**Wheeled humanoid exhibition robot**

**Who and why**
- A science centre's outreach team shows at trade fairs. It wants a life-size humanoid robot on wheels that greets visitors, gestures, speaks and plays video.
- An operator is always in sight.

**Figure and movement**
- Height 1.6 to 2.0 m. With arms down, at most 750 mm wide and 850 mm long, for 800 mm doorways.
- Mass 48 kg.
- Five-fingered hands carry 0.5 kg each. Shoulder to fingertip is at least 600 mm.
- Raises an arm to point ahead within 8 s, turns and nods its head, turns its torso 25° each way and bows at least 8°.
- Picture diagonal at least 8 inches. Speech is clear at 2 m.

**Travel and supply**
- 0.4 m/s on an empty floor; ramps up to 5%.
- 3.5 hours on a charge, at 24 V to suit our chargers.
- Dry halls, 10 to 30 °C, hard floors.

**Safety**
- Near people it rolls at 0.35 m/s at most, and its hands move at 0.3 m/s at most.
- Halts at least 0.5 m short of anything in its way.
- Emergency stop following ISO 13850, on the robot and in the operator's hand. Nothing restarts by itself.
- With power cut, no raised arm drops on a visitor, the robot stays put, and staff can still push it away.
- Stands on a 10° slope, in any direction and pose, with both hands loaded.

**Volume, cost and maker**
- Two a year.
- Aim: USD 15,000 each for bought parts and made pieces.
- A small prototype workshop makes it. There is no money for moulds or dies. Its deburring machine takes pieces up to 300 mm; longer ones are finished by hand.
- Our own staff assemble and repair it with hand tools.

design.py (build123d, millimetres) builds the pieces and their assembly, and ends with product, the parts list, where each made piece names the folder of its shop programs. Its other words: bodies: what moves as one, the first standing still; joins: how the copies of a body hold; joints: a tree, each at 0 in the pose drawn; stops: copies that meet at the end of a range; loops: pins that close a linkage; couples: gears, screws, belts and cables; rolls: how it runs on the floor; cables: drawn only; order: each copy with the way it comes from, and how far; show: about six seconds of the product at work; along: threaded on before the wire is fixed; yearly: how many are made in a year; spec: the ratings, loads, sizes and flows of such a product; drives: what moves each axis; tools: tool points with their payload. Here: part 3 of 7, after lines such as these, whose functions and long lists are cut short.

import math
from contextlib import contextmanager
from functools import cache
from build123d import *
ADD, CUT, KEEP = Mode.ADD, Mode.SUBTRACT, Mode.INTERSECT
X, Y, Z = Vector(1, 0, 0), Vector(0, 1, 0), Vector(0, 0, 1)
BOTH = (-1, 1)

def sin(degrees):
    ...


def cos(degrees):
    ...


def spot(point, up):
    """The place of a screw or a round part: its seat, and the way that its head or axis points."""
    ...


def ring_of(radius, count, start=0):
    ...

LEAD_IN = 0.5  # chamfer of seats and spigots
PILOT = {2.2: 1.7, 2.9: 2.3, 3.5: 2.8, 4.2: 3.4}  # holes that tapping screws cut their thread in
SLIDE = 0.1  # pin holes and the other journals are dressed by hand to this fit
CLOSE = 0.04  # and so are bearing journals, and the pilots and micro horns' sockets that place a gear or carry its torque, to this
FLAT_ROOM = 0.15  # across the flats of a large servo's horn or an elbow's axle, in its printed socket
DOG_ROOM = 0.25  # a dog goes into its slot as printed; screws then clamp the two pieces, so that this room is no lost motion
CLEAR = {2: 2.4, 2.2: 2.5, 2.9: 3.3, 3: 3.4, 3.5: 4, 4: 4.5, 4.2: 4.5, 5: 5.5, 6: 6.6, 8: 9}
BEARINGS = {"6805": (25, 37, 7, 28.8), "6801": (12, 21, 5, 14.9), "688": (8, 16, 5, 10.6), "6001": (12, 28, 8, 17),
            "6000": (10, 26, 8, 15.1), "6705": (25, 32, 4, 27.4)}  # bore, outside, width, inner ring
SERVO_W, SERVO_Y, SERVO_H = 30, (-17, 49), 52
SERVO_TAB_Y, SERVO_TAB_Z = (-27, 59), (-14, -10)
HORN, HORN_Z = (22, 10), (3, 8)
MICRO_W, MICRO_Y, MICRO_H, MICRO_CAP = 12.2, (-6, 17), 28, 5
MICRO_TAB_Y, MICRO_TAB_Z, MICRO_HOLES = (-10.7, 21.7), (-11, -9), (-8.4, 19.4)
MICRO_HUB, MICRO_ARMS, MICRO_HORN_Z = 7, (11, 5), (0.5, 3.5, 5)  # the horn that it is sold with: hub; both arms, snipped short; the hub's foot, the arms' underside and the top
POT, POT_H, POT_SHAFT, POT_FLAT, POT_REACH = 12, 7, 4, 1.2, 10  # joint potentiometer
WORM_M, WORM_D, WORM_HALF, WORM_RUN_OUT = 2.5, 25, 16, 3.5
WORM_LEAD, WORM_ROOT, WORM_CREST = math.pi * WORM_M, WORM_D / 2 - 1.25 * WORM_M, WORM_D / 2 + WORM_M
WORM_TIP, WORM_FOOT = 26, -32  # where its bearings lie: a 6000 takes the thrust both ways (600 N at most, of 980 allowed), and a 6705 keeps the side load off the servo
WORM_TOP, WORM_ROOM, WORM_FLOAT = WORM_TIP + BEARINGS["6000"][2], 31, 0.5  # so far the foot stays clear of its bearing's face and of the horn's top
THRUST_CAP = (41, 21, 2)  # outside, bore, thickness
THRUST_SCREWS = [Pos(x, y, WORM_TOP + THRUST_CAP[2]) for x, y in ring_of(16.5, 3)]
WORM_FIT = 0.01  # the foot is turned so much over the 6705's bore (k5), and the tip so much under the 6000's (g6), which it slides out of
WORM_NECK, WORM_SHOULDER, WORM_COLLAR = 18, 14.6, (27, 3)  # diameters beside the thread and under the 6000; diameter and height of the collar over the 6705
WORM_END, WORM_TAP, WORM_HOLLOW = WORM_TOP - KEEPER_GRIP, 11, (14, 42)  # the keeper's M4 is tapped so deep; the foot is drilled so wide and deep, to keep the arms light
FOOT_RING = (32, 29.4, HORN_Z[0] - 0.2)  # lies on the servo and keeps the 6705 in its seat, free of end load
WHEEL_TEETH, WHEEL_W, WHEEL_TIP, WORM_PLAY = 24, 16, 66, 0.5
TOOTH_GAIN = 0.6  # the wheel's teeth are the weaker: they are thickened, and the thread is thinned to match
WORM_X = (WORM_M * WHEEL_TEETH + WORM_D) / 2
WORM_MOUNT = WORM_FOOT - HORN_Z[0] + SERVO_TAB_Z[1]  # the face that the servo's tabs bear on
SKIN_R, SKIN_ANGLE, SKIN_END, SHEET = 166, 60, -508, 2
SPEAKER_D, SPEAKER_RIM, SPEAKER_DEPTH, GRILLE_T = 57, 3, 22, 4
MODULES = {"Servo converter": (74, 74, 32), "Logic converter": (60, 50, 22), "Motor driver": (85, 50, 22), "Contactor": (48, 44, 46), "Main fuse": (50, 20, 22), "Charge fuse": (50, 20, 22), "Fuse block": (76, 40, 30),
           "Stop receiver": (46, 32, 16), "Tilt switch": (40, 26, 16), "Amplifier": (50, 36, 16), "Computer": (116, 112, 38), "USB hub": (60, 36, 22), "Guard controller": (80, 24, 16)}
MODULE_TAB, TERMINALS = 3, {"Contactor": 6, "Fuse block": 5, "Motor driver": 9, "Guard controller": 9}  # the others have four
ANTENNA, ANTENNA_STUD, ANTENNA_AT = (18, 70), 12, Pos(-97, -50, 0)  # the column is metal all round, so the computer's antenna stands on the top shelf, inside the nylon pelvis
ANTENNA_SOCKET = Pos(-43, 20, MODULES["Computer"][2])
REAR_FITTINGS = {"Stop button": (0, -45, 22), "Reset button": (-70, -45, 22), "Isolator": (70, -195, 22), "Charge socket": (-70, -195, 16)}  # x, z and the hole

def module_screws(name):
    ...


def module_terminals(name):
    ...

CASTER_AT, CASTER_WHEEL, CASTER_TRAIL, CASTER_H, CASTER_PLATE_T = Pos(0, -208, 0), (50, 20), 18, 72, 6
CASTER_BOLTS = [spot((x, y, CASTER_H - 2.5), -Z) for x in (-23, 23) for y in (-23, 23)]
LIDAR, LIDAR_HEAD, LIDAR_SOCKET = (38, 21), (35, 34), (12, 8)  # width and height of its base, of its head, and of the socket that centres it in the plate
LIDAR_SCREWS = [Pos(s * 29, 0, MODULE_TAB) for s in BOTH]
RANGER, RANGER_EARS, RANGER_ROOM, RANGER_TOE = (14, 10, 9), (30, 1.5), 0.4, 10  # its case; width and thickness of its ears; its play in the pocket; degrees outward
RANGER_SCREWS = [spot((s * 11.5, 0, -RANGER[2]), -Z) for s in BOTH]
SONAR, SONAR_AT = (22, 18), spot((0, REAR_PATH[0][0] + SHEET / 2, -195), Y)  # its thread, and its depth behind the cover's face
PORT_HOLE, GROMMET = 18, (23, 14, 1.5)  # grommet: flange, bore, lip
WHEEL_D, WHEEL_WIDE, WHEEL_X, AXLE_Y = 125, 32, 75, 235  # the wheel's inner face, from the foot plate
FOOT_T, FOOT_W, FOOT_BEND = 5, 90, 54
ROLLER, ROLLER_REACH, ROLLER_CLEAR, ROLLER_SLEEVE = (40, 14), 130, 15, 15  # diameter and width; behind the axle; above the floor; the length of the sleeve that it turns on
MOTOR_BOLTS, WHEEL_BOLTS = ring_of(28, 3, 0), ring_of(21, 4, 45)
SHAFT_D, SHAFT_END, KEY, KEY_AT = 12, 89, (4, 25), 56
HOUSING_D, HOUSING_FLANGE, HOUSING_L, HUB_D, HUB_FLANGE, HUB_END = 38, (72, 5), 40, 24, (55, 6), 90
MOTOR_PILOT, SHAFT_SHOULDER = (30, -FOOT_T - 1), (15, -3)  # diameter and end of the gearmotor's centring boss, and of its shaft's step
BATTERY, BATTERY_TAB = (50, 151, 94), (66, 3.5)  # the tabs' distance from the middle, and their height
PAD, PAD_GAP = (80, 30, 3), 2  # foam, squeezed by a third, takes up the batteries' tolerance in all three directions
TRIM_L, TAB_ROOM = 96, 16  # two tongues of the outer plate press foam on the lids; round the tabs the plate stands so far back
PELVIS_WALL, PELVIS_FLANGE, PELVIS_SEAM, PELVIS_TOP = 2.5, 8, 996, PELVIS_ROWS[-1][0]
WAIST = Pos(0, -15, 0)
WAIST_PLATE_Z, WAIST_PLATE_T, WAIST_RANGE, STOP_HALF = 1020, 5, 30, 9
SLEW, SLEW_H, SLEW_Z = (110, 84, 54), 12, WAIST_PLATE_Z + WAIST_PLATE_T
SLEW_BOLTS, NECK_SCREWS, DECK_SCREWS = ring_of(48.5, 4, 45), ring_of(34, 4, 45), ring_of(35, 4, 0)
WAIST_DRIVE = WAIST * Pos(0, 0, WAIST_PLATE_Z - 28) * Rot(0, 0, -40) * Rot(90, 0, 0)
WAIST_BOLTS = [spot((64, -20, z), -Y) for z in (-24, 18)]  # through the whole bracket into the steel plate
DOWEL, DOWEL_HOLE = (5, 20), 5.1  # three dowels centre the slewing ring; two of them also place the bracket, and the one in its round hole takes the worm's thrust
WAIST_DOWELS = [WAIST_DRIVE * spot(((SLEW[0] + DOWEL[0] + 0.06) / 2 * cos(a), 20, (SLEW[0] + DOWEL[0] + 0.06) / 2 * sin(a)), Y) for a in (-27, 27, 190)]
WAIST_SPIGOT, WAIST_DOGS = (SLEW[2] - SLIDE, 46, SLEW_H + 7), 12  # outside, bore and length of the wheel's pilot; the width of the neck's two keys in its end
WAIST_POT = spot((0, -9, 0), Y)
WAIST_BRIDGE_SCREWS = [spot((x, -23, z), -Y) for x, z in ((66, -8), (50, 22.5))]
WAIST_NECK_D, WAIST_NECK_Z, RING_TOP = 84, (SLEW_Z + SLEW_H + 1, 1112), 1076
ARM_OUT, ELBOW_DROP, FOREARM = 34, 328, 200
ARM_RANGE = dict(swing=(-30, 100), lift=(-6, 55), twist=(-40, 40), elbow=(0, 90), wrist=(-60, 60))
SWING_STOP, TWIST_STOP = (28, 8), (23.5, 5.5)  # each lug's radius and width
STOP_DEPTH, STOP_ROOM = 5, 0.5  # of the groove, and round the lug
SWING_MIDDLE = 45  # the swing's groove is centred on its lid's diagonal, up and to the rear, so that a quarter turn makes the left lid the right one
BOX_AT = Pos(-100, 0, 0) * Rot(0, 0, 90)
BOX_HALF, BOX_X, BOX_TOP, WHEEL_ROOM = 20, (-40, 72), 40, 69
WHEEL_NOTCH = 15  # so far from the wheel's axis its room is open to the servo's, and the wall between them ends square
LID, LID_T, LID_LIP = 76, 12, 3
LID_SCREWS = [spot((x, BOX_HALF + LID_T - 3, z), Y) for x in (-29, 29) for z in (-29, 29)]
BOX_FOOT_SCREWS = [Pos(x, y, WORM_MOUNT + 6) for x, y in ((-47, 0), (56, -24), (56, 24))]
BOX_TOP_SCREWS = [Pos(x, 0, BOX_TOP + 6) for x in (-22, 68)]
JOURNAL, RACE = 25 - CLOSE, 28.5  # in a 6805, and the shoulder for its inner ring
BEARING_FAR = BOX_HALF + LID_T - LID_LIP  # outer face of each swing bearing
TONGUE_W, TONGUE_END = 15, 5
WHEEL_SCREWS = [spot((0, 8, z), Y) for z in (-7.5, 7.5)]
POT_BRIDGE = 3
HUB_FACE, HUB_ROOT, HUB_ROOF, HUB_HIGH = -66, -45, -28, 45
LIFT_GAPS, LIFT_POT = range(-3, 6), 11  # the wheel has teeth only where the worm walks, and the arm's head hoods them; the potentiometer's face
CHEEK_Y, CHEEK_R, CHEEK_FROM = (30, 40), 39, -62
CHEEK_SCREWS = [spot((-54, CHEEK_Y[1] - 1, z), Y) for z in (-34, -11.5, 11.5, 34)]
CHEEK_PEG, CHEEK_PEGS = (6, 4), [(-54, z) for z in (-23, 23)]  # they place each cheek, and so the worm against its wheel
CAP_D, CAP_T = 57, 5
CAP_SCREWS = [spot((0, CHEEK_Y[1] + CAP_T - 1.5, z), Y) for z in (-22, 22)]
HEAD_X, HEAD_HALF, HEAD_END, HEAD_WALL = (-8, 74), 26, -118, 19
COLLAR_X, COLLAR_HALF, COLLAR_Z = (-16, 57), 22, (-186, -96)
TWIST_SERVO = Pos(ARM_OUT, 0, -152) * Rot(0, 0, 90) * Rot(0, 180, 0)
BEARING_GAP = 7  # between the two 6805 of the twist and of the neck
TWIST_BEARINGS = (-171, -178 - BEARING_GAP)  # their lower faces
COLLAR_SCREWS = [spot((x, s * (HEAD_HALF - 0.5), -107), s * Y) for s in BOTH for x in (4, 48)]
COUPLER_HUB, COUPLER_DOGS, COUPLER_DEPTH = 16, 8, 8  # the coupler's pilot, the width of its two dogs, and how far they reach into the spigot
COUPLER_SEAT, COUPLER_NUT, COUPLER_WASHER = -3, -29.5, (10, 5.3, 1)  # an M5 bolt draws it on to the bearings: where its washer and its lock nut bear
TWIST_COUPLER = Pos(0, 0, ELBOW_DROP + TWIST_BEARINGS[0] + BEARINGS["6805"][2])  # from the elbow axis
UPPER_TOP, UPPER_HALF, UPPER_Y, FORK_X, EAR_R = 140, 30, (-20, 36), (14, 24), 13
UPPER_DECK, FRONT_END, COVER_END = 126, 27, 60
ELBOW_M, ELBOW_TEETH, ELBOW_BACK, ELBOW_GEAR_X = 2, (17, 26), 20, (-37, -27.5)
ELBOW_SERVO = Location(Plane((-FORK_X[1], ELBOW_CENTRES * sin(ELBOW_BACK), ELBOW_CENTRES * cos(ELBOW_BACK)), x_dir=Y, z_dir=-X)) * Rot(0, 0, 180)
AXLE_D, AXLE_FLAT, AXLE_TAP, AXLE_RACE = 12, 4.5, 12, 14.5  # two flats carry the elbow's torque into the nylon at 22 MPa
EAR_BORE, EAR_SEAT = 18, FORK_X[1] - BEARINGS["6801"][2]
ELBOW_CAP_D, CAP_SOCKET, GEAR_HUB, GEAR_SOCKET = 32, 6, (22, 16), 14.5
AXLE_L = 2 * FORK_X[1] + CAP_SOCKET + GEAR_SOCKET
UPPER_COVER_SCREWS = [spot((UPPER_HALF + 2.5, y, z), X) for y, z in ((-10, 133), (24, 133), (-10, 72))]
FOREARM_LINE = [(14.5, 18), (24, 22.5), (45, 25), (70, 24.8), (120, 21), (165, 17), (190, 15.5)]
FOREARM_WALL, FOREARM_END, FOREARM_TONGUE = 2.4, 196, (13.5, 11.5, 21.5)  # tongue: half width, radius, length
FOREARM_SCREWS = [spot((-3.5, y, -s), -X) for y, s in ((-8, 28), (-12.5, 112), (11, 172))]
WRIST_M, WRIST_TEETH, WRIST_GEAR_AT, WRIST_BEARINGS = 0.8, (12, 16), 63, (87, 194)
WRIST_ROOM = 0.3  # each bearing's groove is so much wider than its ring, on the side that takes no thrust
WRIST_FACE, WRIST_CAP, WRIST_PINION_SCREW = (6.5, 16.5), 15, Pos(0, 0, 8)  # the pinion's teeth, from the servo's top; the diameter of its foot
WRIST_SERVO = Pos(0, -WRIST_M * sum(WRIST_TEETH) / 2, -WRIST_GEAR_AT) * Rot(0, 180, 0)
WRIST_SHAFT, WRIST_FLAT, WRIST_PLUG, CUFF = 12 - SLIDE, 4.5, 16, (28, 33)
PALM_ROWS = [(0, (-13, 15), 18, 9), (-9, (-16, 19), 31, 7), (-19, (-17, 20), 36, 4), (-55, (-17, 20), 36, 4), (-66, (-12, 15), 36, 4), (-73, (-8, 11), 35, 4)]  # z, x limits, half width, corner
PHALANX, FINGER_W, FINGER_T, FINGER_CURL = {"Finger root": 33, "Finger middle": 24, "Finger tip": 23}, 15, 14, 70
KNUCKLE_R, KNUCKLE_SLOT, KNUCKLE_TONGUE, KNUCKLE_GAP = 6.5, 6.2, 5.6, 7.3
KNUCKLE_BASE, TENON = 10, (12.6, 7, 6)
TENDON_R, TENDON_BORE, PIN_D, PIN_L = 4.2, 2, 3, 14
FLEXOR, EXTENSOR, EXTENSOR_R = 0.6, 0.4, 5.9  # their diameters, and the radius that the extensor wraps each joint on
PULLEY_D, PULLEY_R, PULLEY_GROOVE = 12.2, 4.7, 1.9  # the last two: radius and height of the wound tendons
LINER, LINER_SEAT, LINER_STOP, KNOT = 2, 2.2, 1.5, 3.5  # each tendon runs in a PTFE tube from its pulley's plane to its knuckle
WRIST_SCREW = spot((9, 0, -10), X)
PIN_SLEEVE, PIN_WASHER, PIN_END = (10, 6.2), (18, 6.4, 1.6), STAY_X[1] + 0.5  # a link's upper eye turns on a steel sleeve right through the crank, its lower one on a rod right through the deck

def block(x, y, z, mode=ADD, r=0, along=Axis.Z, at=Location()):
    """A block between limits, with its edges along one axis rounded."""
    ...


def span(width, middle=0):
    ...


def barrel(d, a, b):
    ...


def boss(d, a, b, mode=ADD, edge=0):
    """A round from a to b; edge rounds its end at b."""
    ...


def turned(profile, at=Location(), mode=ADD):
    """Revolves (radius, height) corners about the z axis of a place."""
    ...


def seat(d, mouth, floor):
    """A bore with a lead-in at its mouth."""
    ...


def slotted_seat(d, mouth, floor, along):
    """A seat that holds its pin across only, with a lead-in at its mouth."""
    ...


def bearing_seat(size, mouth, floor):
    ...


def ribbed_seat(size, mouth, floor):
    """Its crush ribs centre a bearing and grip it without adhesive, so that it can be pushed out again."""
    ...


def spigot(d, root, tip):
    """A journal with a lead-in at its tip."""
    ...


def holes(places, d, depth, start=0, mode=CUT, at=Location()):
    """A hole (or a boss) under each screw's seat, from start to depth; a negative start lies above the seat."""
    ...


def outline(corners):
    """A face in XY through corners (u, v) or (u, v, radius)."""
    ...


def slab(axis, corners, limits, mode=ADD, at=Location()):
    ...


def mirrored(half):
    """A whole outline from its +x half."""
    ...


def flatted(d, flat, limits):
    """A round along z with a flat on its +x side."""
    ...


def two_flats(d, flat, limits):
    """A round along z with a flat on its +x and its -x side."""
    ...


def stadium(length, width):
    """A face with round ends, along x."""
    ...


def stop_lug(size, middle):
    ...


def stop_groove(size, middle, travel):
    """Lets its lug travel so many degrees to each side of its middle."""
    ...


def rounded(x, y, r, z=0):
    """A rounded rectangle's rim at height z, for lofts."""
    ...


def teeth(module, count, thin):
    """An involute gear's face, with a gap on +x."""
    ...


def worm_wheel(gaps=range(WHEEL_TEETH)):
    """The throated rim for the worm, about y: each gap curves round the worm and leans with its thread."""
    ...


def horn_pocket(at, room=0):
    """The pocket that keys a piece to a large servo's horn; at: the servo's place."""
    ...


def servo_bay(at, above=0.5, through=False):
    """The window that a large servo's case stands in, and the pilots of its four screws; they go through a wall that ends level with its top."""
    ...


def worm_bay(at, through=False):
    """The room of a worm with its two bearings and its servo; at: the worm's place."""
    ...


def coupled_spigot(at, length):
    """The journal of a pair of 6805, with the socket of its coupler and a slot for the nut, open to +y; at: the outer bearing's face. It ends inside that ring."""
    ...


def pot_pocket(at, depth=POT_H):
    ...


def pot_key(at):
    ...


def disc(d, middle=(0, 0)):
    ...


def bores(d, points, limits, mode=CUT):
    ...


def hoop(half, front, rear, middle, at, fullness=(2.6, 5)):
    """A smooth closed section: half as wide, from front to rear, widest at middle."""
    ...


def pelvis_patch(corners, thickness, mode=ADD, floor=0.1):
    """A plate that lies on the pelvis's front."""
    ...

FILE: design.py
@cache
def make_badge_shield():
    with BuildPart() as part:
        pelvis_patch(mirrored([(0, 866, 5), (50, 889, 6), (50, 975, 8)]), 12, floor=9.1)
    return part.part


@cache
def make_bib():
    with BuildPart() as part:
        pelvis_patch(mirrored([(0, 1000, 30), (68, 1018, 60), (94, 1058)]), 4)
        pelvis_patch(mirrored([(0, 1022, 15), (62, 1060)]), 6, CUT, 2)
    return part.part


@cache
def make_waist_ring():
    with BuildPart() as part:
        loft([Face(hoop(92 - k * 10, -84 + k * 3, 78 - k * 10, -15, Pos(0, 0, z), (3, 3))) for k, z in enumerate((PELVIS_TOP, RING_TOP))])
        spigot(WAIST_NECK_D + 13.7, WAIST.position + Z * PELVIS_TOP, WAIST.position + Z * (PELVIS_TOP - 3))
        seat(WAIST_NECK_D + 3, WAIST.position + Z * (PELVIS_TOP - 3), WAIST.position + Z * RING_TOP)
    return part.part


@cache
def make_waist_wheel():
    """In the drive's frame: teeth, the flange under the slewing ring, the pilot through it, a stop lug, and a spoke for the potentiometer."""
    top = SLEW_Z + 1 - WAIST_DRIVE.position.Z
    upright = WAIST_DRIVE.inverse() * WAIST * Pos(0, 0, WAIST_DRIVE.position.Z)
    with BuildPart() as part:
        add(worm_wheel())
        turned([(0, 0), (24, 0), (24, 18), (40, 23), (40, top), (0, top)], upright)
        slab("Z", (outline([(0, 0), (60 * sin(STOP_HALF), 60 * cos(STOP_HALF)), (-60 * sin(STOP_HALF), 60 * cos(STOP_HALF))]) & disc(92)).face(), (top - 5.5, top - 1.5), at=upright)
        outside, bore, length = WAIST_SPIGOT
        spigot(outside, (0, top, 0), (0, top + length, 0))
        block(span(SLEW[1]), span(WAIST_DOGS + DOG_ROOM), (top + SLEW_H - 0.5, top + length), CUT, at=upright)
        turned([(0, -WHEEL_W), (19, -WHEEL_W), (19, top - 8), (bore / 2, top), (bore / 2, top + length), (0, top + length)], upright, CUT)
        block(span(44), span(WHEEL_W), span(9))
        pot_key(WAIST_POT)
        holes([upright * Pos(x, y, top) for x, y in NECK_SCREWS], PILOT[3.5], 12)
    return part.part


@cache
def make_waist_bracket():
    with BuildPart() as part:
        slab("Y", [(-17, WORM_MOUNT), (72, WORM_MOUNT), (72, WORM_TOP, 6), (22, WORM_TOP), (22, -35), (-17, -35)], (-20, 20))
        slab("Y", [(40, -WORM_TOP), (72, -WORM_TOP), (72, WORM_TOP, 6), (40, WORM_TOP)], (20, 28))
        boss(WHEEL_ROOM, (0, -20, 0), (0, 17, 0), CUT)
        boss(84, (0, 17, 0), (0, 28, 0), CUT)
        worm_bay(Pos(WORM_X, 0, 0), through=True)
        holes(WAIST_BOLTS, CLEAR[4], 50)
        hole, slot = ([(WAIST_DRIVE.inverse() * pin * Pos(0, 0, z)).position for z in (8, -1)] for pin in WAIST_DOWELS[:2])
        seat(DOWEL_HOLE, *hole)
        slotted_seat(DOWEL_HOLE, *slot, Z)
        holes(WAIST_BRIDGE_SCREWS, PILOT[2.9], 11)
    return part.part


@cache
def make_waist_bridge():
    with BuildPart() as part:
        slab("Y", [(-9, -9), (30, -9), (58, -14), (72, -14), (72, -2), (56, 10), (56, 28), (44, 28), (30, 9), (-9, 9)], (-23, -20))
        block(span(POT + 6), (-20, -9), span(POT + 6))
        pot_pocket(WAIST_POT, 15)
        holes(WAIST_BRIDGE_SCREWS, CLEAR[2.9], 4)
    return part.part


@cache
def make_waist_neck():
    (low, high), r, bore = WAIST_NECK_Z, WAIST_NECK_D / 2, (SLEW[2] + SLIDE) / 2
    with BuildPart() as part:
        turned([(bore + LEAD_IN, low), (r - 1, low), (r, low + 1), (r, high), (r - 3.5, high), (r - 3.5, low + 8), (bore, low + 8), (bore, low + LEAD_IN)])
        for s in BOTH:
            block((s * WAIST_SPIGOT[1] / 2, s * (bore + 1)), span(WAIST_DOGS), (low, low + 8))
        bores(10, DECK_SCREWS, (low + 8, high), ADD)
        bores(PILOT[3.5], DECK_SCREWS, (high - 21, high))
        bores(CLEAR[3.5], NECK_SCREWS, (low, low + 8))
    return part.part


# ============================================================ BOUGHT UNITS OF THE BASE
@cache
def make_slewing_ring(inner):
    outside, race, bore = SLEW
    with BuildPart() as part:
        r0, r1 = (bore / 2, race / 2 - 0.2) if inner else (race / 2, outside / 2)
        turned([(r0, inner), (r1, inner), (r1, SLEW_H + inner), (r0, SLEW_H + inner)])
        bores(CLEAR[4], NECK_SCREWS if inner else SLEW_BOLTS, (0, SLEW_H + 1))
    return part.part


@cache
def make_gearmotor(s):
    """About its output; s is the side that the motor lies on."""
    with BuildPart() as part:
        block(span(78), span(78), (-64, -19), r=22)
        bores(14, MOTOR_BOLTS, (-19, -FOOT_T), ADD)
        bores(MOTOR_PILOT[0] - 0.02, [(0, 0)], (-19, MOTOR_PILOT[1]), ADD)
        boss(54, (-26, s * 10, -45), (-26, s * 122, -45))
        boss(58, (-26, s * 122, -45), (-26, s * 146, -45), edge=3)  # brake
        block(span(14, -26), span(4, -s * 25), (-100, -62), r=1.9, along=Axis.X)  # the gearbox's lever, which uncouples the shaft for pushing the robot by hand
        boss(40, (-26, s * 146, -45), (-26, s * 160, -45), edge=3)  # encoder
        bores(6, MOTOR_BOLTS, (-22, 0))
        bores(SHAFT_SHOULDER[0] + 0.1, [(0, 0)], (-50, 0))
    return part.part


@cache
def make_motor_shaft():
    with BuildPart() as part:
        bores(SHAFT_SHOULDER[0], [(0, 0)], (-50, SHAFT_SHOULDER[1]), ADD)
        spigot(SHAFT_D - 0.02, (0, 0, SHAFT_SHOULDER[1]), (0, 0, SHAFT_END))
        block((3.5, 7.5), span(KEY[0]), (KEY_AT, KEY_AT + KEY[1]), CUT)
        bores(5, [(0, 0)], (SHAFT_END - 14, SHAFT_END))
    return part.part


@cache
def make_key():
    with BuildPart() as part:
        block((3.5, 3.5 + KEY[0]), span(KEY[0]), (KEY_AT, KEY_AT + KEY[1]))
    return part.part


@cache
def make_battery_pad():
    with BuildPart() as part:
        block(span(PAD[0]), span(PAD[1]), (0, PAD[2]))
    return part.part


@cache
def make_edge_trim():
    """A foam channel on the sheet's edge, which lies at y = 0."""
    with BuildPart() as part:
        block(span(SHEET + 4), (-PAD[2], 6), span(TRIM_L))
        block(span(SHEET), (0, 6), span(TRIM_L), CUT)
    return part.part


@cache
def make_grommet():
    """Its flange lies on z = 0; its waist is squeezed in the hole."""
    (flange, bore, lip), waist, wall = GROMMET, PORT_HOLE / 2 + 0.1, SHEET
    with BuildPart() as part:
        turned([(bore / 2, -wall - 2 * lip), (waist - 0.6, -wall - 2 * lip), (waist + lip, -wall - lip), (waist + lip, -wall), (waist, -wall), (waist, 0), (flange / 2, 0), (flange / 2 - 1, lip), (bore / 2, lip)])
    return part.part


@cache
def make_wheel():
    with BuildPart() as part:
        boss(WHEEL_D, (0, 0, 0), (0, 0, WHEEL_WIDE))
        fillet(part.edges().filter_by(GeomType.CIRCLE), 9)
        bores(84, [(0, 0)], (10, WHEEL_WIDE))
        bores(HUB_D + 0.1, [(0, 0)], (0, 10))
        bores(CLEAR[5], WHEEL_BOLTS, (0, 10))
    return part.part


@cache
def make_roller():
    with BuildPart() as part:
        Cylinder(ROLLER[0] / 2, ROLLER[1])
        fillet(part.edges().filter_by(GeomType.CIRCLE), 3)
        Hole(PIN_SLEEVE[0] / 2 + SLIDE)
    return part.part


@cache
def make_caster_top():
    with BuildPart() as part:
        block(span(60), span(60), (CASTER_H - 2.5, CASTER_H), r=6)
        boss(36, (0, 0, CASTER_H - 2.5), (0, 0, CASTER_H - 9))
        boss(10, (0, 0, CASTER_H - 9), (0, 0, CASTER_H - 15))
        holes(CASTER_BOLTS, CLEAR[6], 3)
    return part.part


@cache
def make_caster_fork():
    axle, width = CASTER_WHEEL[0] / 2, CASTER_WHEEL[1]
    with BuildPart() as part:
        slab("X", [(-16, CASTER_H - 9), (20, CASTER_H - 9), (CASTER_TRAIL + 9, axle - 8, 6), (CASTER_TRAIL - 12, axle - 8, 6), (-16, CASTER_H - 20)], span(width + 7))
        block(span(width + 2), span(99), (0, CASTER_H - 16), CUT)
        boss(10.1, (0, 0, CASTER_H - 9), (0, 0, CASTER_H - 15), CUT)
        boss(6, (-width / 2 - 5, CASTER_TRAIL, axle), (width / 2 + 5, CASTER_TRAIL, axle))
    return part.part


@cache
def make_caster_wheel():
    with BuildPart() as part:
        Cylinder(CASTER_WHEEL[0] / 2, CASTER_WHEEL[1])
        fillet(part.edges().filter_by(GeomType.CIRCLE), 5)
        Cylinder(6, CASTER_WHEEL[1] + 1.6)
        Hole(3.05)
    return part.part


@cache
def make_battery():
    with BuildPart() as part:
        block(span(BATTERY[0]), span(BATTERY[1]), (0, BATTERY[2]), r=3)
        for s in BOTH:
            block(span(6.3), span(8, s * BATTERY_TAB[0]), (BATTERY[2], BATTERY[2] + BATTERY_TAB[1]))
    return part.part


@cache
def make_module(name):
    """A boxed electric unit with two mounting tabs and a terminal strip; the converters have fins."""
    length, width, height = MODULES[name]
    with BuildPart() as part:
        block(span(length), span(width), (0, height), r=3)
        block(span(length + 22), span(14), (0, MODULE_TAB), r=3)
        holes(module_screws(name), CLEAR[3], 4)
        block(span(length - 12), (width / 2 - 9, width), (height - 9, height), CUT)
        bores(4, module_terminals(name), (height - 9, height - 6), ADD)
        if "converter" in name:
            for y in range(6 - width // 2, width // 2 - 13, 8):
                block(span(length + 2), span(4, y), (height - 8, height), CUT)
        if name == "Computer":
            holes([ANTENNA_SOCKET], 6.35, 0, -8, ADD)  # RP-SMA
    return part.part


@cache
def make_antenna():
    """Its stud passes the shelf, whose top is at z = 0; the lead leaves through the stud."""
    (base, height), r = ANTENNA, ANTENNA_STUD / 2
    with BuildPart() as part:
        turned([(0, -12), (r - LEAD_IN, -12), (r, LEAD_IN - 12), (r, 0), (base / 2, 0), (base / 2, 10), (6, 16), (5, height - 2), (3, height), (0, height)])
    return part.part


@cache
def make_lidar():
    """Its base lies on z = 0, and the beam leaves round its head."""
    (side, high), (head, top), (socket, long) = LIDAR, LIDAR_HEAD, LIDAR_SOCKET
    with BuildPart() as part:
        block(span(side), span(side), (0, high), r=4)
        block(span(2 * LIDAR_SCREWS[1].position.X + 10), span(14), (0, MODULE_TAB), r=3)
        boss(head, (0, 0, high), (0, 0, top), edge=2)
        spigot(socket, (0, 0, 0), (0, 0, -long))
        holes(LIDAR_SCREWS, CLEAR[3], 4)
    return part.part


@cache
def make_range_sensor():
    """It looks along z, from a lens that is sunk in its face."""
    (wide, high, deep), (across, thick) = RANGER, RANGER_EARS
    with BuildPart() as part:
        block(span(wide), span(high), (-deep, 0), r=1)
        chamfer(part.faces().sort_by(Axis.Z)[-1].edges(), LEAD_IN)
        block(span(across), span(high), (-deep, thick - deep), r=2)
        slab("Z", stadium(5, 2), (-0.3, 0), CUT)
        holes(RANGER_SCREWS, CLEAR[2.2], thick)
    return part.part


@cache
def make_sonar():
    """Its flange lies on z = 0, round the sunk membrane."""
    r, deep = SONAR[0] / 2, SONAR[1]
    with BuildPart() as part:
        turned([(0, -deep), (r - 1, -deep), (r - 1, -12), (r, -12), (r, 0), (r + 3, 0), (r + 2, 3), (r - 3, 3), (r - 3, 2), (0, 2)])
    return part.part


@cache
def make_speaker():
    with BuildPart() as part:
        r = SPEAKER_D / 2
        turned([(0, -7), (8, -8), (r - 5, 0), (r, 0), (r, -SPEAKER_RIM), (r - 3.5, -SPEAKER_RIM), (16, -12), (16, -SPEAKER_DEPTH), (0, -SPEAKER_DEPTH)])
    return part.part


@cache
def make_fitting(name):
    """A switch or socket for the rear cover, its panel face at z = 0."""
    r = REAR_FITTINGS[name][2] / 2
    front = {"Stop button": [(15, 0), (15, 6), (9, 6), (9, 16), (20, 16), (20, 24), (12, 30), (0, 31)], "Reset button": [(15, 0), (15, 6), (11, 8), (11, 6), (0, 6)],
             "Isolator": [(17, 0), (17, 5), (10, 8), (10, 14), (0, 14)], "Charge socket": [(11, 0), (11, 3), (6, 3), (6, -12), (0, -12)]}[name]
    with BuildPart() as part:
        turned([(0, -36), (r - 1, -36), (r - 1, -12), (r, -12), (r, 0), *front])
        if name == "Isolator":
            block(span(36), span(6), (14, 30), r=2.5, along=Axis.Y)
    return part.part


@cache
def make_ring_nut(d):
    with BuildPart() as part:
        slab("Z", ring_of(d / 2 + 5, 6), (0, 4))
        bores(d, [(0, 0)], (0, 4))
    return part.part


# ============================================================ SHOULDER
def worm_gap(r):
    """Half the width of the worm's groove, at a radius."""
    return WORM_LEAD / 4 + (TOOTH_GAIN + WORM_PLAY) / 2 + (r - WORM_D / 2) * math.tan(math.radians(20))


@cache
def make_worm():
    root, tip, neck, shoulder = WORM_ROOT, WORM_CREST, WORM_NECK / 2, WORM_SHOULDER / 2
    section = Face(Wire.make_polygon([(r, 0, s * worm_gap(r)) for r, s in ((root, -1), (tip + 0.5, -1), (tip + 0.5, 1), (root, 1))]))
    groove = Solid.sweep(section, Wire([Edge.make_helix(WORM_LEAD, WORM_LEAD, root)]), is_frenet=True)
    with BuildPart() as thread:
        turned([(0, -WORM_HALF), (root + 0.5, -WORM_HALF), (tip, WORM_RUN_OUT - WORM_HALF), (tip, WORM_HALF - WORM_RUN_OUT), (root + 0.5, WORM_HALF), (0, WORM_HALF)], Rot(0, 0, 30))
        for turn in range(-3, 3):
            add(groove.moved(Pos(0, 0, turn * WORM_LEAD)), mode=CUT, clean=False)
    with BuildPart() as part:
        add(thread.part, clean=False)
        collar, (wide, high), (bore, deep) = WORM_FOOT + BEARINGS["6705"][2] + WORM_FLOAT, WORM_COLLAR, WORM_HOLLOW
        turned([(0, collar), (wide / 2, collar), (wide / 2, collar + high), (neck, collar + high), (neck, WORM_HALF + 2), (shoulder, WORM_TIP - 3), (shoulder, WORM_TIP), (0, WORM_TIP)])
        spigot(BEARINGS["6705"][0] + WORM_FIT, (0, 0, collar), (0, 0, WORM_FOOT))
        spigot(BEARINGS["6000"][0] - WORM_FIT, (0, 0, WORM_TIP), (0, 0, WORM_END))
        holes([Pos(0, 0, WORM_END)], 4, WORM_TAP)
        turned([(0, 0), (bore / 2, 0), (bore / 2, deep), (0, deep + 0.3 * bore)], Pos(0, 0, WORM_FOOT), CUT)
        horn_pocket(Pos(0, 0, WORM_FOOT - HORN_Z[0]), WORM_FLOAT)
    return part.part


@cache
def make_bearing_cap():
    """Clamps the outer ring of a worm's thrust bearing on its shoulder."""
    outside, bore, thickness = THRUST_CAP
    with BuildPart() as part:
        boss(outside, (0, 0, 0), (0, 0, thickness))
        boss(bore, (0, 0, 0), (0, 0, thickness), CUT)
        holes(THRUST_SCREWS, CLEAR[2.9], thickness, at=Pos(0, 0, -WORM_TOP))
    return part.part


@cache
def make_foot_ring():
    outside, bore, high = FOOT_RING
    with BuildPart() as part:
        boss(outside, (0, 0, 0), (0, 0, high))
        boss(bore, (0, 0, 0), (0, 0, high), CUT)
    return part.part


@cache
def make_swing_box():
    with BuildPart() as part:
        slab("Y", [(BOX_X[0], WORM_MOUNT), (BOX_X[1], WORM_MOUNT), (BOX_X[1], BOX_TOP), (BOX_X[0], BOX_TOP, 10)], span(2 * BOX_HALF))
        block(span(THRUST_CAP[0] + 1, WORM_X), span(2 * BOX_HALF), (WORM_TOP, BOX_TOP), CUT)
        block((-54, BOX_X[0] + 1), span(24), (WORM_MOUNT, WORM_MOUNT + 6))
        block((46, 66), span(64), (WORM_MOUNT, WORM_MOUNT + 6), r=4)
        boss(WHEEL_ROOM, (0, -BOX_HALF, 0), (0, BOX_HALF, 0), CUT)
        worm_bay(Pos(WORM_X, 0, 0))
        block((0, WHEEL_NOTCH), span(SERVO_W + 0.6), (WORM_MOUNT, 0), CUT)
        for turn in (0, 180):
            holes(LID_SCREWS, PILOT[2.9], 20, 8, at=Rot(0, 0, turn))
        holes(BOX_FOOT_SCREWS, CLEAR[3.5], 6)
        holes(BOX_TOP_SCREWS, PILOT[3.5], 17, 6)
    return part.part


@cache
def make_swing_lid():
    with BuildPart() as part:
        block(span(LID), (BOX_HALF, BOX_HALF + LID_T), span(LID), r=9, along=Axis.Y)
        spigot(WHEEL_ROOM - CLOSE, (0, BOX_HALF, 0), (0, BOX_HALF - 2, 0))
        ribbed_seat("6805", (0, BOX_HALF - 2, 0), (0, BEARING_FAR, 0))
        boss(33, (0, 0, 0), (0, BOX_HALF + LID_T, 0), CUT)
        slab("Y", stop_groove(SWING_STOP, -SWING_MIDDLE, SWING_MIDDLE - ARM_RANGE["swing"][0]), (BOX_HALF + LID_T - STOP_DEPTH, BOX_HALF + LID_T), CUT)
        holes(LID_SCREWS, CLEAR[2.9], LID_T)
        holes(LID_SCREWS, 6.5, 0, -4)
    return part.part


@cache
def make_swing_wheel():
    """Its journal (+y) runs in the inner bearing; the shoulder hub's tongue plugs into its other side."""
    near = BEARING_FAR - BEARINGS["6805"][2]
    with BuildPart() as part:
        add(worm_wheel())
        turned([(0, -near), (RACE / 2, -near), (RACE / 2, 4 - near), (18, 7 - near), (18, 0), (RACE / 2, 0), (RACE / 2, near), (0, near)], spot((0, 0, 0), Y))
        spigot(JOURNAL, (0, near, 0), (0, BEARING_FAR, 0))
        add(barrel(JOURNAL + 0.2, (0, -near, 0), (0, -TONGUE_END, 0)) & Solid.make_box(TONGUE_W + 0.1, 80, 80, Plane((-TONGUE_W / 2 - 0.05, -40, -40))), mode=CUT)
        holes(WHEEL_SCREWS, CLEAR[3.5], 14)
        holes(WHEEL_SCREWS, 7.2, 0, -BEARING_FAR)
        pot_key(spot((0, BOX_HALF + LID_T + POT_BRIDGE - 1.5, 0), -Y))
    return part.part


@cache
def make_pot_bridge():
    face = BOX_HALF + LID_T
    with BuildPart() as part:
        slab("Y", stadium(96, 18).rotate(Axis.Z, -45), (face, face + POT_BRIDGE))
        block(span(POT + 6), (face, face + 1.5 + POT_H), span(POT + 6), r=2, along=Axis.Y)
        pot_pocket(spot((0, face + 1.5, 0), -Y))
        holes(LID_SCREWS[1:3], CLEAR[2.9], 0, -POT_BRIDGE - 3)
    return part.part


@cache
def make_shoulder_hub():
    """The swing's output: tongue, journal, the fork's root, and the wheel that the lift worm walks round."""
    middle = BOX_AT.position.X
    with BuildPart() as part:
        spigot(JOURNAL, (HUB_FACE, 0, 0), (middle + TONGUE_END, 0, 0))
        for s in BOTH:
            block((middle, middle + BEARING_FAR - 6.8), (s * TONGUE_W / 2, s * 20), span(40), CUT)
        boss(RACE, (middle + BEARING_FAR, 0, 0), (HUB_FACE, 0, 0))
        boss(2 * HUB_HIGH + 6, (HUB_FACE, 0, 0), (CHEEK_FROM, 0, 0))
        slab("X", stop_lug(SWING_STOP, 0), (middle + BOX_HALF + LID_T - STOP_DEPTH + STOP_ROOM, HUB_FACE))
        slab("Y", [(CHEEK_FROM, -HUB_HIGH), (HUB_ROOF, 3 - HUB_HIGH), (HUB_ROOF, 7 - HUB_HIGH), (HUB_ROOT, 14 - HUB_HIGH, 8), (HUB_ROOT, HUB_HIGH - 14, 8), (HUB_ROOF, HUB_HIGH - 7), (HUB_ROOF, HUB_HIGH - 3), (CHEEK_FROM, HUB_HIGH)], span(2 * CHEEK_Y[0]))
        add(worm_wheel(LIFT_GAPS))
        slab("Y", [(HUB_ROOT - 1, -24), (-14, -17), (-14, 17), (HUB_ROOT - 1, 24)], span(WHEEL_W + 1))
        for turn in (0, 180):
            holes(CHEEK_SCREWS, PILOT[2.9], 20, 9, at=Rot(turn, 0, 0))
        for s in BOTH:
            for x, z in CHEEK_PEGS:
                spigot(CHEEK_PEG[0] - CLOSE, (x, s * CHEEK_Y[0], z), (x, s * (CHEEK_Y[0] + CHEEK_PEG[1]), z))
        holes(WHEEL_SCREWS, PILOT[3.5], 26, 13, at=BOX_AT)
        add(flatted(POT_SHAFT + 0.1, POT_FLAT + 0.05, span(WHEEL_W + 2)).moved(Rot(90, 0, 0)), mode=CUT)
    return part.part


@cache
def make_shoulder_cheek():
    with BuildPart() as part:
        with BuildSketch(Plane.XZ.offset(-CHEEK_Y[1])):
            with BuildLine():
                lean = 7
                rim = ThreePointArc((CHEEK_R * sin(lean), CHEEK_R * cos(lean)), (CHEEK_R, 0), (CHEEK_R * sin(lean), -CHEEK_R * cos(lean)))
                high = CHEEK_R / cos(lean) - CHEEK_FROM * sin(lean) / cos(lean)
                Polyline(rim @ 1, (CHEEK_FROM, -high), (CHEEK_FROM, high), rim @ 0)
            make_face()
        extrude(amount=CHEEK_Y[1] - CHEEK_Y[0])
        fillet([e for e in part.faces().sort_by(Axis.Y)[-1].edges() if e.center().X > CHEEK_FROM + 1], 6)
        ribbed_seat("6805", (0, CHEEK_Y[0], 0), (0, CHEEK_Y[0] + 7, 0))
        hole, slot = ([(x, CHEEK_Y[0] + depth, z) for depth in (0, CHEEK_PEG[1] + 0.5)] for x, z in CHEEK_PEGS)
        seat(CHEEK_PEG[0], *hole)
        slotted_seat(CHEEK_PEG[0], *slot, Z)
        boss(33, (0, CHEEK_Y[0], 0), (0, CHEEK_Y[1], 0), CUT)
        holes(CHEEK_SCREWS, CLEAR[2.9], 10)
        holes(CHEEK_SCREWS, 6.5, 0, -2)
        holes(CAP_SCREWS, PILOT[2.9], 12)
    return part.part


@cache
def make_shoulder_cap():
    top = CHEEK_Y[1] + CAP_T
    with BuildPart() as part:
        boss(CAP_D, (0, CHEEK_Y[1], 0), (0, top, 0), edge=3)
        seat(9, (0, top, 0), (0, CHEEK_Y[1], 0))
        holes([spot((x, top, 0), Y) for x in (-18, 18)], 4, 3)
        holes(CAP_SCREWS, CLEAR[2.9], CAP_T)
        holes(CAP_SCREWS, 6.5, 0, -2)
    return part.part

@cache
def make_arm_head():
    """Trunnions, worm barrel and the block that holds the lift servo."""
    with BuildPart() as part:
        slab("Z", [(HEAD_X[0], -HEAD_HALF, 3), (HEAD_X[1], -HEAD_HALF, 13), (HEAD_X[1], HEAD_HALF, 13), (HEAD_X[0], HEAD_HALF, 3)], (HEAD_END, WORM_MOUNT))
        loft([Face(rounded((26, HEAD_X[1]), span(2 * HEAD_HALF), 13, WORM_MOUNT)), Face(rounded((26, HEAD_X[1] - 3), span(46), 13, -34)), Face(rounded((26, WORM_X + 21), span(40), 15, -16))], ruled=True)
        slab("Y", [(-19, WORM_MOUNT), (WORM_X, WORM_MOUNT), (WORM_X, 24), (-24, 24, 22), (-24, -30)], span(2 * HEAD_WALL))
        boss(46, (WORM_X, 0, WORM_MOUNT), (WORM_X, 0, WORM_TOP), edge=2.5)
        slab("Y", disc(WHEEL_ROOM + 6) & outline([(3, 0), (WORM_X, 0), (WORM_X, WORM_TOP), (21, WORM_TOP), (21, 40), (3, 40)]), span(WHEEL_W + 9))  # hood
        for s in BOTH:
            boss(RACE, (0, s * HEAD_WALL, 0), (0, s * CHEEK_Y[0], 0))
            spigot(JOURNAL, (0, s * CHEEK_Y[0], 0), (0, s * (CHEEK_Y[0] + 7), 0))
            boss(17.5, (0, s * (LIFT_POT + POT_H), 0), (0, s * CHEEK_Y[1], 0), CUT)
            pot_pocket(Rot(s * 90, 0, 0) * Pos(0, 0, -LIFT_POT))
        slab("Y", [(-40, -WHEEL_ROOM / 2), (WHEEL_ROOM / 2, -WHEEL_ROOM / 2, 34), (WHEEL_ROOM / 2, WHEEL_ROOM / 2, 34), (-40, WHEEL_ROOM / 2)], span(WHEEL_W + 3), CUT)
        worm_bay(Pos(WORM_X, 0, 0))
        block((0, WHEEL_NOTCH), span(WHEEL_W + 3), (WORM_MOUNT, 0), CUT)
        block((-20, HEAD_X[1] - 3.5), span(SERVO_W + 3), (HEAD_END, WORM_MOUNT), CUT)
        block((-20, COLLAR_X[1] + 0.3), span(2 * COLLAR_HALF + 0.2), (HEAD_END, COLLAR_Z[1]), CUT)
        slab("Y", [(-20, WORM_MOUNT), (34, WORM_MOUNT), (34, -66), (26, -78), (-20, -78)], span(60), CUT)
        holes(COLLAR_SCREWS, CLEAR[2.9], 5)
        holes(COLLAR_SCREWS, 6.5, 0, -1)
        for s in BOTH:
            holes([spot((x, s * HEAD_HALF, z), s * Y) for x, z in ((42, -62), (42, -82))], 5, 3)
            block((HEAD_X[1] - 5, HEAD_X[1]), span(3, s * 5), (-112, -102), CUT, r=1.4, along=Axis.X)  # vent
        slab("Z", Face(rounded((-30, HEAD_X[1] + 1), span(2 * HEAD_HALF + 2), 13)) - Face(rounded((-25, HEAD_X[1] - 0.8), span(2 * HEAD_HALF - 1.6), 12.2)), span(1.5, -91), CUT)  # seam
    return part.part


# ============================================================ UPPER ARM
@cache
def make_twist_collar():
    deck = (TWIST_SERVO * Pos(0, 0, SERVO_TAB_Z[1])).position.Z
    upper, lower = TWIST_BEARINGS
    with BuildPart() as part:
        slab("Y", [(COLLAR_X[0] + 10, COLLAR_Z[1]), (COLLAR_X[1], COLLAR_Z[1]), (COLLAR_X[1], COLLAR_Z[0]), (6, COLLAR_Z[0]), (6, -176), (COLLAR_X[0], -172), (COLLAR_X[0], HEAD_END - 1), (COLLAR_X[0] + 10, HEAD_END - 1)], span(2 * COLLAR_HALF))
        block(span(30 + 0.6), (-40, 70), (-60, SERVO_TAB_Z[1]), CUT, at=TWIST_SERVO)
        block(span(28), SERVO_TAB_Y, (SERVO_TAB_Z[1], 2), r=2, at=TWIST_SERVO)
        servo_bay(TWIST_SERVO)
        boss(37.6, (ARM_OUT, 0, COLLAR_Z[1]), (ARM_OUT, 0, upper + 8), CUT)
        bearing_seat("6805", (ARM_OUT, 0, upper + 8), (ARM_OUT, 0, upper))
        bearing_seat("6805", (ARM_OUT, 0, COLLAR_Z[0]), (ARM_OUT, 0, lower + 7))
        boss(33, (ARM_OUT, 0, COLLAR_Z[0]), (ARM_OUT, 0, deck), CUT)
        slab("Z", stop_groove(TWIST_STOP, -90, ARM_RANGE["twist"][1]), (0, STOP_DEPTH), CUT, Pos(ARM_OUT, 0, COLLAR_Z[0]))
        holes(COLLAR_SCREWS, PILOT[2.9], 11, 3)
    return part.part


@cache
def make_bearing_spacer():
    """Between the inner rings of a pair of 6805."""
    with BuildPart() as part:
        turned([(JOURNAL / 2 + 0.2, 0), (RACE / 2, 0), (RACE / 2, BEARING_GAP), (JOURNAL / 2 + 0.2, BEARING_GAP)])
    return part.part


@cache
def make_coupler():
    """Takes a large servo's horn in its top, turns a spigot by two dogs, and clamps its bearings."""
    half, low = (COUPLER_DOGS - DOG_ROOM) / 2, -COUPLER_DEPTH
    with BuildPart() as part:
        slab("Y", mirrored([(half - LEAD_IN, low), (half, low + LEAD_IN), (half, 0)]), span(RACE))
        boss(JOURNAL - 0.6, (0, 0, low), (0, 0, 0), KEEP)
        spigot(COUPLER_HUB - CLOSE, (0, 0, 0), (0, 0, low))
        boss(RACE, (0, 0, 0), (0, 0, 8.5))
        horn_pocket(Pos(0, 0, 12) * Rot(180, 0, 0))
        holes([Pos(0, 0, COUPLER_SEAT)], CLEAR[5], COUPLER_DEPTH)
        holes([Pos(0, 0, COUPLER_SEAT)], COUPLER_WASHER[0] + 0.5, 0, -12)
    return part.part


@cache
def make_upper_arm_l():
    spigot_root, spigot_tip = ELBOW_DROP + TWIST_BEARINGS[1], TWIST_COUPLER.position.Z
    front = UPPER_Y[0]
    with BuildPart() as part:
        block(span(2 * UPPER_HALF), UPPER_Y, (UPPER_DECK, UPPER_TOP), r=3)
        slab("Y", mirrored([(FORK_X[1] - 2, FRONT_END), (FORK_X[1], 60), (UPPER_HALF - 2, UPPER_DECK)]), (front, front + 5))
        slab("X", [(front, UPPER_DECK), (front, 16), (-11, -6), (EAR_R - 1, 0), (EAR_R, 10), (UPPER_Y[1] - 1, 12, 6), (UPPER_Y[1] - 1, UPPER_DECK)], (-FORK_X[1], -FORK_X[0]))
        slab("X", [(front, UPPER_DECK), (front, 16), (-11, -6), (-1.5, 0), (-1.5, UPPER_DECK)], FORK_X)
        for s in BOTH:
            boss(2 * EAR_R, (s * FORK_X[0], 0, 0), (s * FORK_X[1], 0, 0))
            bearing_seat("6801", (s * FORK_X[1], 0, 0), (s * EAR_SEAT, 0, 0))
        boss(EAR_BORE, (-FORK_X[1], 0, 0), (FORK_X[1], 0, 0), CUT)
        holes(UPPER_COVER_SCREWS[2:], 9, 12, 2.5, ADD)
        boss(RACE, (0, 0, UPPER_TOP), (0, 0, spigot_root))
        slab("Z", stop_lug(TWIST_STOP, -90), (UPPER_TOP, ELBOW_DROP + COLLAR_Z[0] + STOP_DEPTH - STOP_ROOM))
        coupled_spigot(TWIST_COUPLER, spigot_tip - spigot_root)
        servo_bay(ELBOW_SERVO, through=True)
        holes(UPPER_COVER_SCREWS, PILOT[2.9], 10.5, 2)
        block((-19, -13), (front - 1, front + 6), (94, 116), CUT, r=2.5, along=Axis.Y)
        holes([spot((x, front, z), -Y) for x, z in ((-8, 46), (8, 46), (20, 95), (20, 112))], 4, 5)
        block(span(1.5, 12), (front - 1, front + 0.8), (FRONT_END + 6, UPPER_DECK), CUT)  # seam
    return part.part


@cache
def make_upper_arm_cover_l():
    """Wraps the outer side and the back, over the elbow servo."""
    outer, back = UPPER_HALF + 2.5, UPPER_Y[1] + 2.5
    with BuildPart() as part:
        slab("Z", [(UPPER_HALF, UPPER_Y[0]), (outer, UPPER_Y[0] + 1), (outer, back, 5), (-FORK_X[1], back), (-FORK_X[1], UPPER_Y[1] + 0.2), (UPPER_HALF, UPPER_Y[1] + 0.2, 2.5)], (COVER_END, UPPER_TOP))
        holes(UPPER_COVER_SCREWS, CLEAR[2.9], 2.5)
        for z in (98, 105, 112, 119):
            block((UPPER_HALF - 1, outer + 1), (2, 26), span(3, z), CUT)
    return part.part


@cache
def make_elbow_pinion():
    low, high = (-x - FORK_X[1] for x in reversed(ELBOW_GEAR_X))
    with BuildPart() as part:
        slab("Z", teeth(ELBOW_M, ELBOW_TEETH[0], 0.2), (low, high))
        horn_pocket(Location())
        boss(CLEAR[3], (0, 0, low), (0, 0, high), CUT)
    return part.part


def axle_socket(limits, at=Location()):
    add(two_flats(AXLE_D + SLIDE, AXLE_FLAT + FLAT_ROOM / 2, limits).moved(at), mode=CUT)


@cache
def make_elbow_gear():
    low, high = (-x - FORK_X[1] for x in reversed(ELBOW_GEAR_X))
    with BuildPart() as part:
        slab("Z", teeth(ELBOW_M, ELBOW_TEETH[1], 0.2), (low, high))
        boss(AXLE_RACE, (0, 0, 0), (0, 0, low))
        boss(GEAR_HUB[0], (0, 0, high), (0, 0, GEAR_HUB[1]), edge=1.5)
        axle_socket((0, GEAR_SOCKET))
        boss(CLEAR[4], (0, 0, 0), (0, 0, GEAR_HUB[1]), CUT)
    return part.part


@cache
def make_elbow_axle():
    length = AXLE_L
    with BuildPart() as part:
        r = AXLE_D / 2 - 0.005
        turned([(0, 0), (r - LEAD_IN, 0), (r, LEAD_IN), (r, length - LEAD_IN), (r - LEAD_IN, length), (0, length)])
        block(span(2 * AXLE_FLAT), span(2 * AXLE_D), (0, length), KEEP)
        for end in (Rot(180, 0, 0), Pos(0, 0, length)):
            turned([(0, 0), (2, 0), (2, -AXLE_TAP), (1.65, -AXLE_TAP), (1.65, -AXLE_TAP - 3), (0, -AXLE_TAP - 4)], end, CUT)
    return part.part


@cache
def make_elbow_spacer():
    """From the forearm's tongue to a bearing's inner ring; the ear's bore centres it until the axle is in."""
    bore, rim, (low, high) = AXLE_D / 2 + SLIDE, EAR_BORE / 2 - 0.4, (FOREARM_TONGUE[0], EAR_SEAT)
    with BuildPart() as part:
        turned([(bore, low), (rim - LEAD_IN, low), (rim, low + LEAD_IN), (rim, high - 1), (AXLE_RACE / 2, high - 1), (AXLE_RACE / 2, high), (bore, high)])
    return part.part


@cache
def make_elbow_cap():
    with BuildPart() as part:
        boss(ELBOW_CAP_D, (0, 0, 2), (0, 0, 11), edge=4)
        boss(AXLE_RACE, (0, 0, 0), (0, 0, 2))
        axle_socket((0, CAP_SOCKET))
        boss(CLEAR[4], (0, 0, 0), (0, 0, 11), CUT)
        boss(8.5, (0, 0, 9), (0, 0, 11), CUT)
    return part.part


# ============================================================ FOREARM
def spindle(line):
    """A smooth round body along -z through (distance, radius)."""
    curve = Edge.make_spline([Vector(r, 0, -s) for s, r in line])
    ends = Wire.make_polygon([curve @ 1, (0, 0, -line[-1][0]), (0, 0, -line[0][0]), curve @ 0], close=False)
    return Solid.revolve(Face(Wire([curve, *ends.edges()])), 360, Axis.Z).rotate(Axis.Z, 90)


@cache
def whole_forearm():
    half, radius, neck = FOREARM_TONGUE
    with BuildPart() as room:
        add(spindle([(s, r - FOREARM_WALL) for s, r in FOREARM_LINE]))
        for z in ((0, -24), (18 - WRIST_GEAR_AT, 6 - WRIST_GEAR_AT), (-WRIST_BEARINGS[0] + 7, -WRIST_BEARINGS[0] - 2), (-WRIST_BEARINGS[1] + 8, -FOREARM)):
            block(span(60), span(60), z, CUT)
        holes(FOREARM_SCREWS, 9.5, 40, -40)
    with BuildPart() as part:
        add(spindle(FOREARM_LINE))
        boss(CUFF[0], (0, 0, -FOREARM_LINE[-1][0]), (0, 0, -FOREARM_END))
        for s in BOTH:
            block((s * half, s * 30), span(60), (0, -neck), CUT)
        slab("X", [(-radius, 0), (radius, 0), (radius, -neck), (-radius, -neck)], span(2 * half))
        boss(2 * radius, (-half, 0, 0), (half, 0, 0))
        add(room.part, mode=CUT)
        axle_socket(span(40), Rot(0, -90, 0))
        block(span(MICRO_W + 0.1), (MICRO_Y[0] - 0.1, MICRO_Y[1] + 0.1), (-MICRO_H - 1, -2), CUT, at=WRIST_SERVO)
        block(span(MICRO_W + 0.1), (MICRO_TAB_Y[0] - 0.2, MICRO_TAB_Y[1] + 0.2), (MICRO_TAB_Z[0] - 0.05, MICRO_TAB_Z[1] + 0.05), CUT, at=WRIST_SERVO)
        for s, (below, above) in zip(WRIST_BEARINGS, ((0, WRIST_ROOM), (WRIST_ROOM, 0))):
            boss(BEARINGS["6801"][1], (0, 0, -s - below), (0, 0, BEARINGS["6801"][2] + above - s), CUT)
            boss(18, (0, 0, -s - 3), (0, 0, 15 - s), CUT)
        boss(6, (0, 16, -40), (0, 16, -96), CUT)  # the hand's lead passes both bulkheads
        for s in (38, 150):
            boss(7, (0, 12, -s), (0, 30, -s), CUT)
        boss(WRIST_SHAFT + 1.5, (0, 0, -WRIST_BEARINGS[0]), (0, 0, -WRIST_BEARINGS[1]), CUT)
        holes(FOREARM_SCREWS, CLEAR[2.9], 3.5)
        holes(FOREARM_SCREWS, PILOT[2.9], 11)
        holes(FOREARM_SCREWS, 6.4, 0, -30)
        holes([spot((s * 30, -9, -along), s * X) for s in BOTH for along in (74, 97, 141)], 2.5, 18)
    return part.part


@cache
def make_forearm():
    with BuildPart() as part:
        add(whole_forearm())
        split(bisect_by=Plane.YZ, keep=Keep.TOP)
    return part.part


@cache
def make_forearm_cover():
    with BuildPart() as part:
        add(whole_forearm())
        split(bisect_by=Plane.YZ, keep=Keep.BOTTOM)
    return part.part


@cache
def make_wrist_band():
    """Slides over the forearm's two halves; the palm keeps it on."""
    top, foot = FOREARM_END - FOREARM_LINE[-1][0], FOREARM_END - FOREARM + 0.5
    with BuildPart() as part:
        boss(CUFF[1], (0, 0, top), (0, 0, foot), edge=1)
        seat(CUFF[0] + 0.3, (0, 0, top), (0, 0, foot))
    return part.part


def micro_horn_socket(limits):
    """The bore for a micro horn's hub, and the slot between limits that its two arms drive in."""
    boss(MICRO_HUB + CLOSE, (0, 0, 0), (0, 0, MICRO_HORN_Z[2]), CUT)
    block(span(PULLEY_D), span(MICRO_ARMS[1] + CLOSE), limits, CUT)


@cache
def make_wrist_pinion():
    """Its foot is a cap over the servo's horn."""
    with BuildPart() as part:
        boss(WRIST_CAP, (0, 0, MICRO_HORN_Z[0]), (0, 0, WRIST_FACE[0]))
        slab("Z", teeth(WRIST_M, WRIST_TEETH[0], 0.1), WRIST_FACE)
        micro_horn_socket((0, MICRO_HORN_Z[2]))
        holes([WRIST_PINION_SCREW], CLEAR[2], 4)
        holes([WRIST_PINION_SCREW], 4.4, 0, -WRIST_FACE[1])
    return part.part


@cache
def make_wrist_shaft():
    collar = 5 - WRIST_BEARINGS[0]
    with BuildPart() as part:
        slab("Z", teeth(WRIST_M, WRIST_TEETH[1], 0.1), (-WRIST_GEAR_AT - WRIST_FACE[0] - 0.5, collar + 2))
        boss(14.5, (0, 0, collar + 2), (0, 0, collar))
        spigot(WRIST_SHAFT, (0, 0, collar), (0, 0, -FOREARM - WRIST_PLUG))
        block(span(20), (WRIST_FLAT, 10), (-FOREARM, -FOREARM - WRIST_PLUG), CUT)
        holes([WRIST_SCREW], PILOT[2.9], 16, at=Pos(0, 0, -FOREARM))
    return part.part


# ============================================================ HAND
def palm_body(inset=0):
    return Solid.make_loft([rounded((x[0] + inset, x[1] - inset), span(2 * (half - inset)), r - inset, z) for z, x, half, r in PALM_ROWS], ruled=True)


def finger_body(rows):
    """Rows (z, share of the full section)."""
    return Solid.make_loft([rounded(span(FINGER_T * f), span(FINGER_W * f), 5.2 * f, z) for z, f in rows])


def fork(at):
    """Rounds the prongs at a knuckle on the palm's side, and cuts their slot and the pin's hole. Their square backs stop the joint at straight."""
    add((Solid.make_box(10, 17, 10, Plane((-10, -8.5, -10))) - barrel(2 * KNUCKLE_R + 0.6, (0, -9, 0), (0, 9, 0))).moved(at), mode=CUT)
    block(span(20), span(KNUCKLE_SLOT), (-10, KNUCKLE_GAP), CUT, at=at)
    add(barrel(PIN_D + 0.04, (0, -8.5, 0), (0, 8.5, 0)).moved(at), mode=CUT)


def tongue():
    """The grooved disc that both tendons wrap, at the origin; the groove is shallower on the back."""
    half, front, back, groove = KNUCKLE_TONGUE / 2, TENDON_R - 0.4, EXTENSOR_R - EXTENSOR / 2, span(1.6)
    block(span(2 * KNUCKLE_R - 2), span(KNUCKLE_TONGUE), (0, -KNUCKLE_GAP - 1))
    boss(2 * KNUCKLE_R, (0, -half, 0), (0, half, 0))
    slab("Y", disc(FINGER_T) - disc(2 * back), groove, CUT)
    slab("Y", (disc(FINGER_T) - disc(2 * front)) & outline([(0, -FINGER_T), (0, FINGER_T), (-FINGER_T, FINGER_T), (-FINGER_T, -FINGER_T)]), groove, CUT)
    block((-TENDON_R, -FINGER_T), groove, (0, -KNUCKLE_GAP), CUT)  # on both sides it runs on to the bores
    slab("Y", [(back, -1), (FINGER_T, -1), (FINGER_T, -KNUCKLE_GAP), (TENDON_R, -KNUCKLE_GAP)], groove, CUT)
    boss(PIN_D + 0.25, (0, -half, 0), (0, half, 0), CUT)


def tendon_way(side, d, z0, z1, at=Location()):
    """The flexor's bore on the palm's side (-1), or the extensor's on the back (1)."""
    add(barrel(d, (side * (TENDON_R + 0.1), 0, z0), (side * (TENDON_R + 0.1), 0, z1)).moved(at), mode=CUT)


def phalanx(length):
    with BuildPart() as part:
        add(finger_body([(-KNUCKLE_GAP, 1), (-length / 2, 0.94), (-length, 1), (-length - KNUCKLE_GAP, 1)]))
        tongue()
        fork(Pos(0, 0, -length))
        for side in BOTH:
            tendon_way(side, TENDON_BORE, -5, -length)
    return part.part


@cache
def make_knuckle():
    top = KNUCKLE_BASE + TENON[2]
    with BuildPart() as part:
        block(span(FINGER_T), span(FINGER_W), (-KNUCKLE_GAP, KNUCKLE_BASE), r=5.2)
        block(span(TENON[0]), span(TENON[1]), (KNUCKLE_BASE, top), r=2)
        fork(Location())
        for side in BOTH:
            tendon_way(side, LINER_STOP, 0, KNUCKLE_BASE)
            tendon_way(side, LINER_SEAT, KNUCKLE_BASE, top)
    return part.part


@cache
def make_finger_root():
    return phalanx(PHALANX["Finger root"])


@cache
def make_finger_middle():
    return phalanx(PHALANX["Finger middle"])


@cache
def make_finger_tip():
    length = PHALANX["Finger tip"]
    with BuildPart() as part:
        add(finger_body([(-KNUCKLE_GAP, 1), (-length + 9, 0.98), (-length + 4, 0.85), (-length + 1.2, 0.6), (-length, 0.3)]))
        tongue()
        for side in BOTH:
            tendon_way(side, TENDON_BORE, -5, -14)
        boss(KNOT, (-FINGER_T, 0, -14), (FINGER_T, 0, -14), CUT)  # both tendons are knotted here, and a new one is threaded in from here
    return part.part


@cache
def make_finger_pin():
    with BuildPart() as part:
        spigot(PIN_D, (0, 0, PIN_L / 2), (0, 0, -PIN_L / 2))
    return part.part


@cache
def make_pulley():
    """A ring round the horn's hub, under its arms. The tendons take a turn round the groove in opposite ways, rise through the notches, and are drawn taut and clamped under the centre screw."""
    rim, floor, (_, under, top) = PULLEY_D / 2, PULLEY_R - FLEXOR / 2, MICRO_HORN_Z
    with BuildPart() as part:
        turned([(0, 0.3), (rim, 0.3), (rim, PULLEY_GROOVE - 0.8), (floor, PULLEY_GROOVE - 0.7), (floor, PULLEY_GROOVE + 0.7), (rim, PULLEY_GROOVE + 0.8), (rim, top), (0, top)])
        for s in BOTH:
            block(span(1.2), (s * (floor + 0.1), s * rim), (PULLEY_GROOVE, top), CUT)
        micro_horn_socket((under, top))
    return part.part
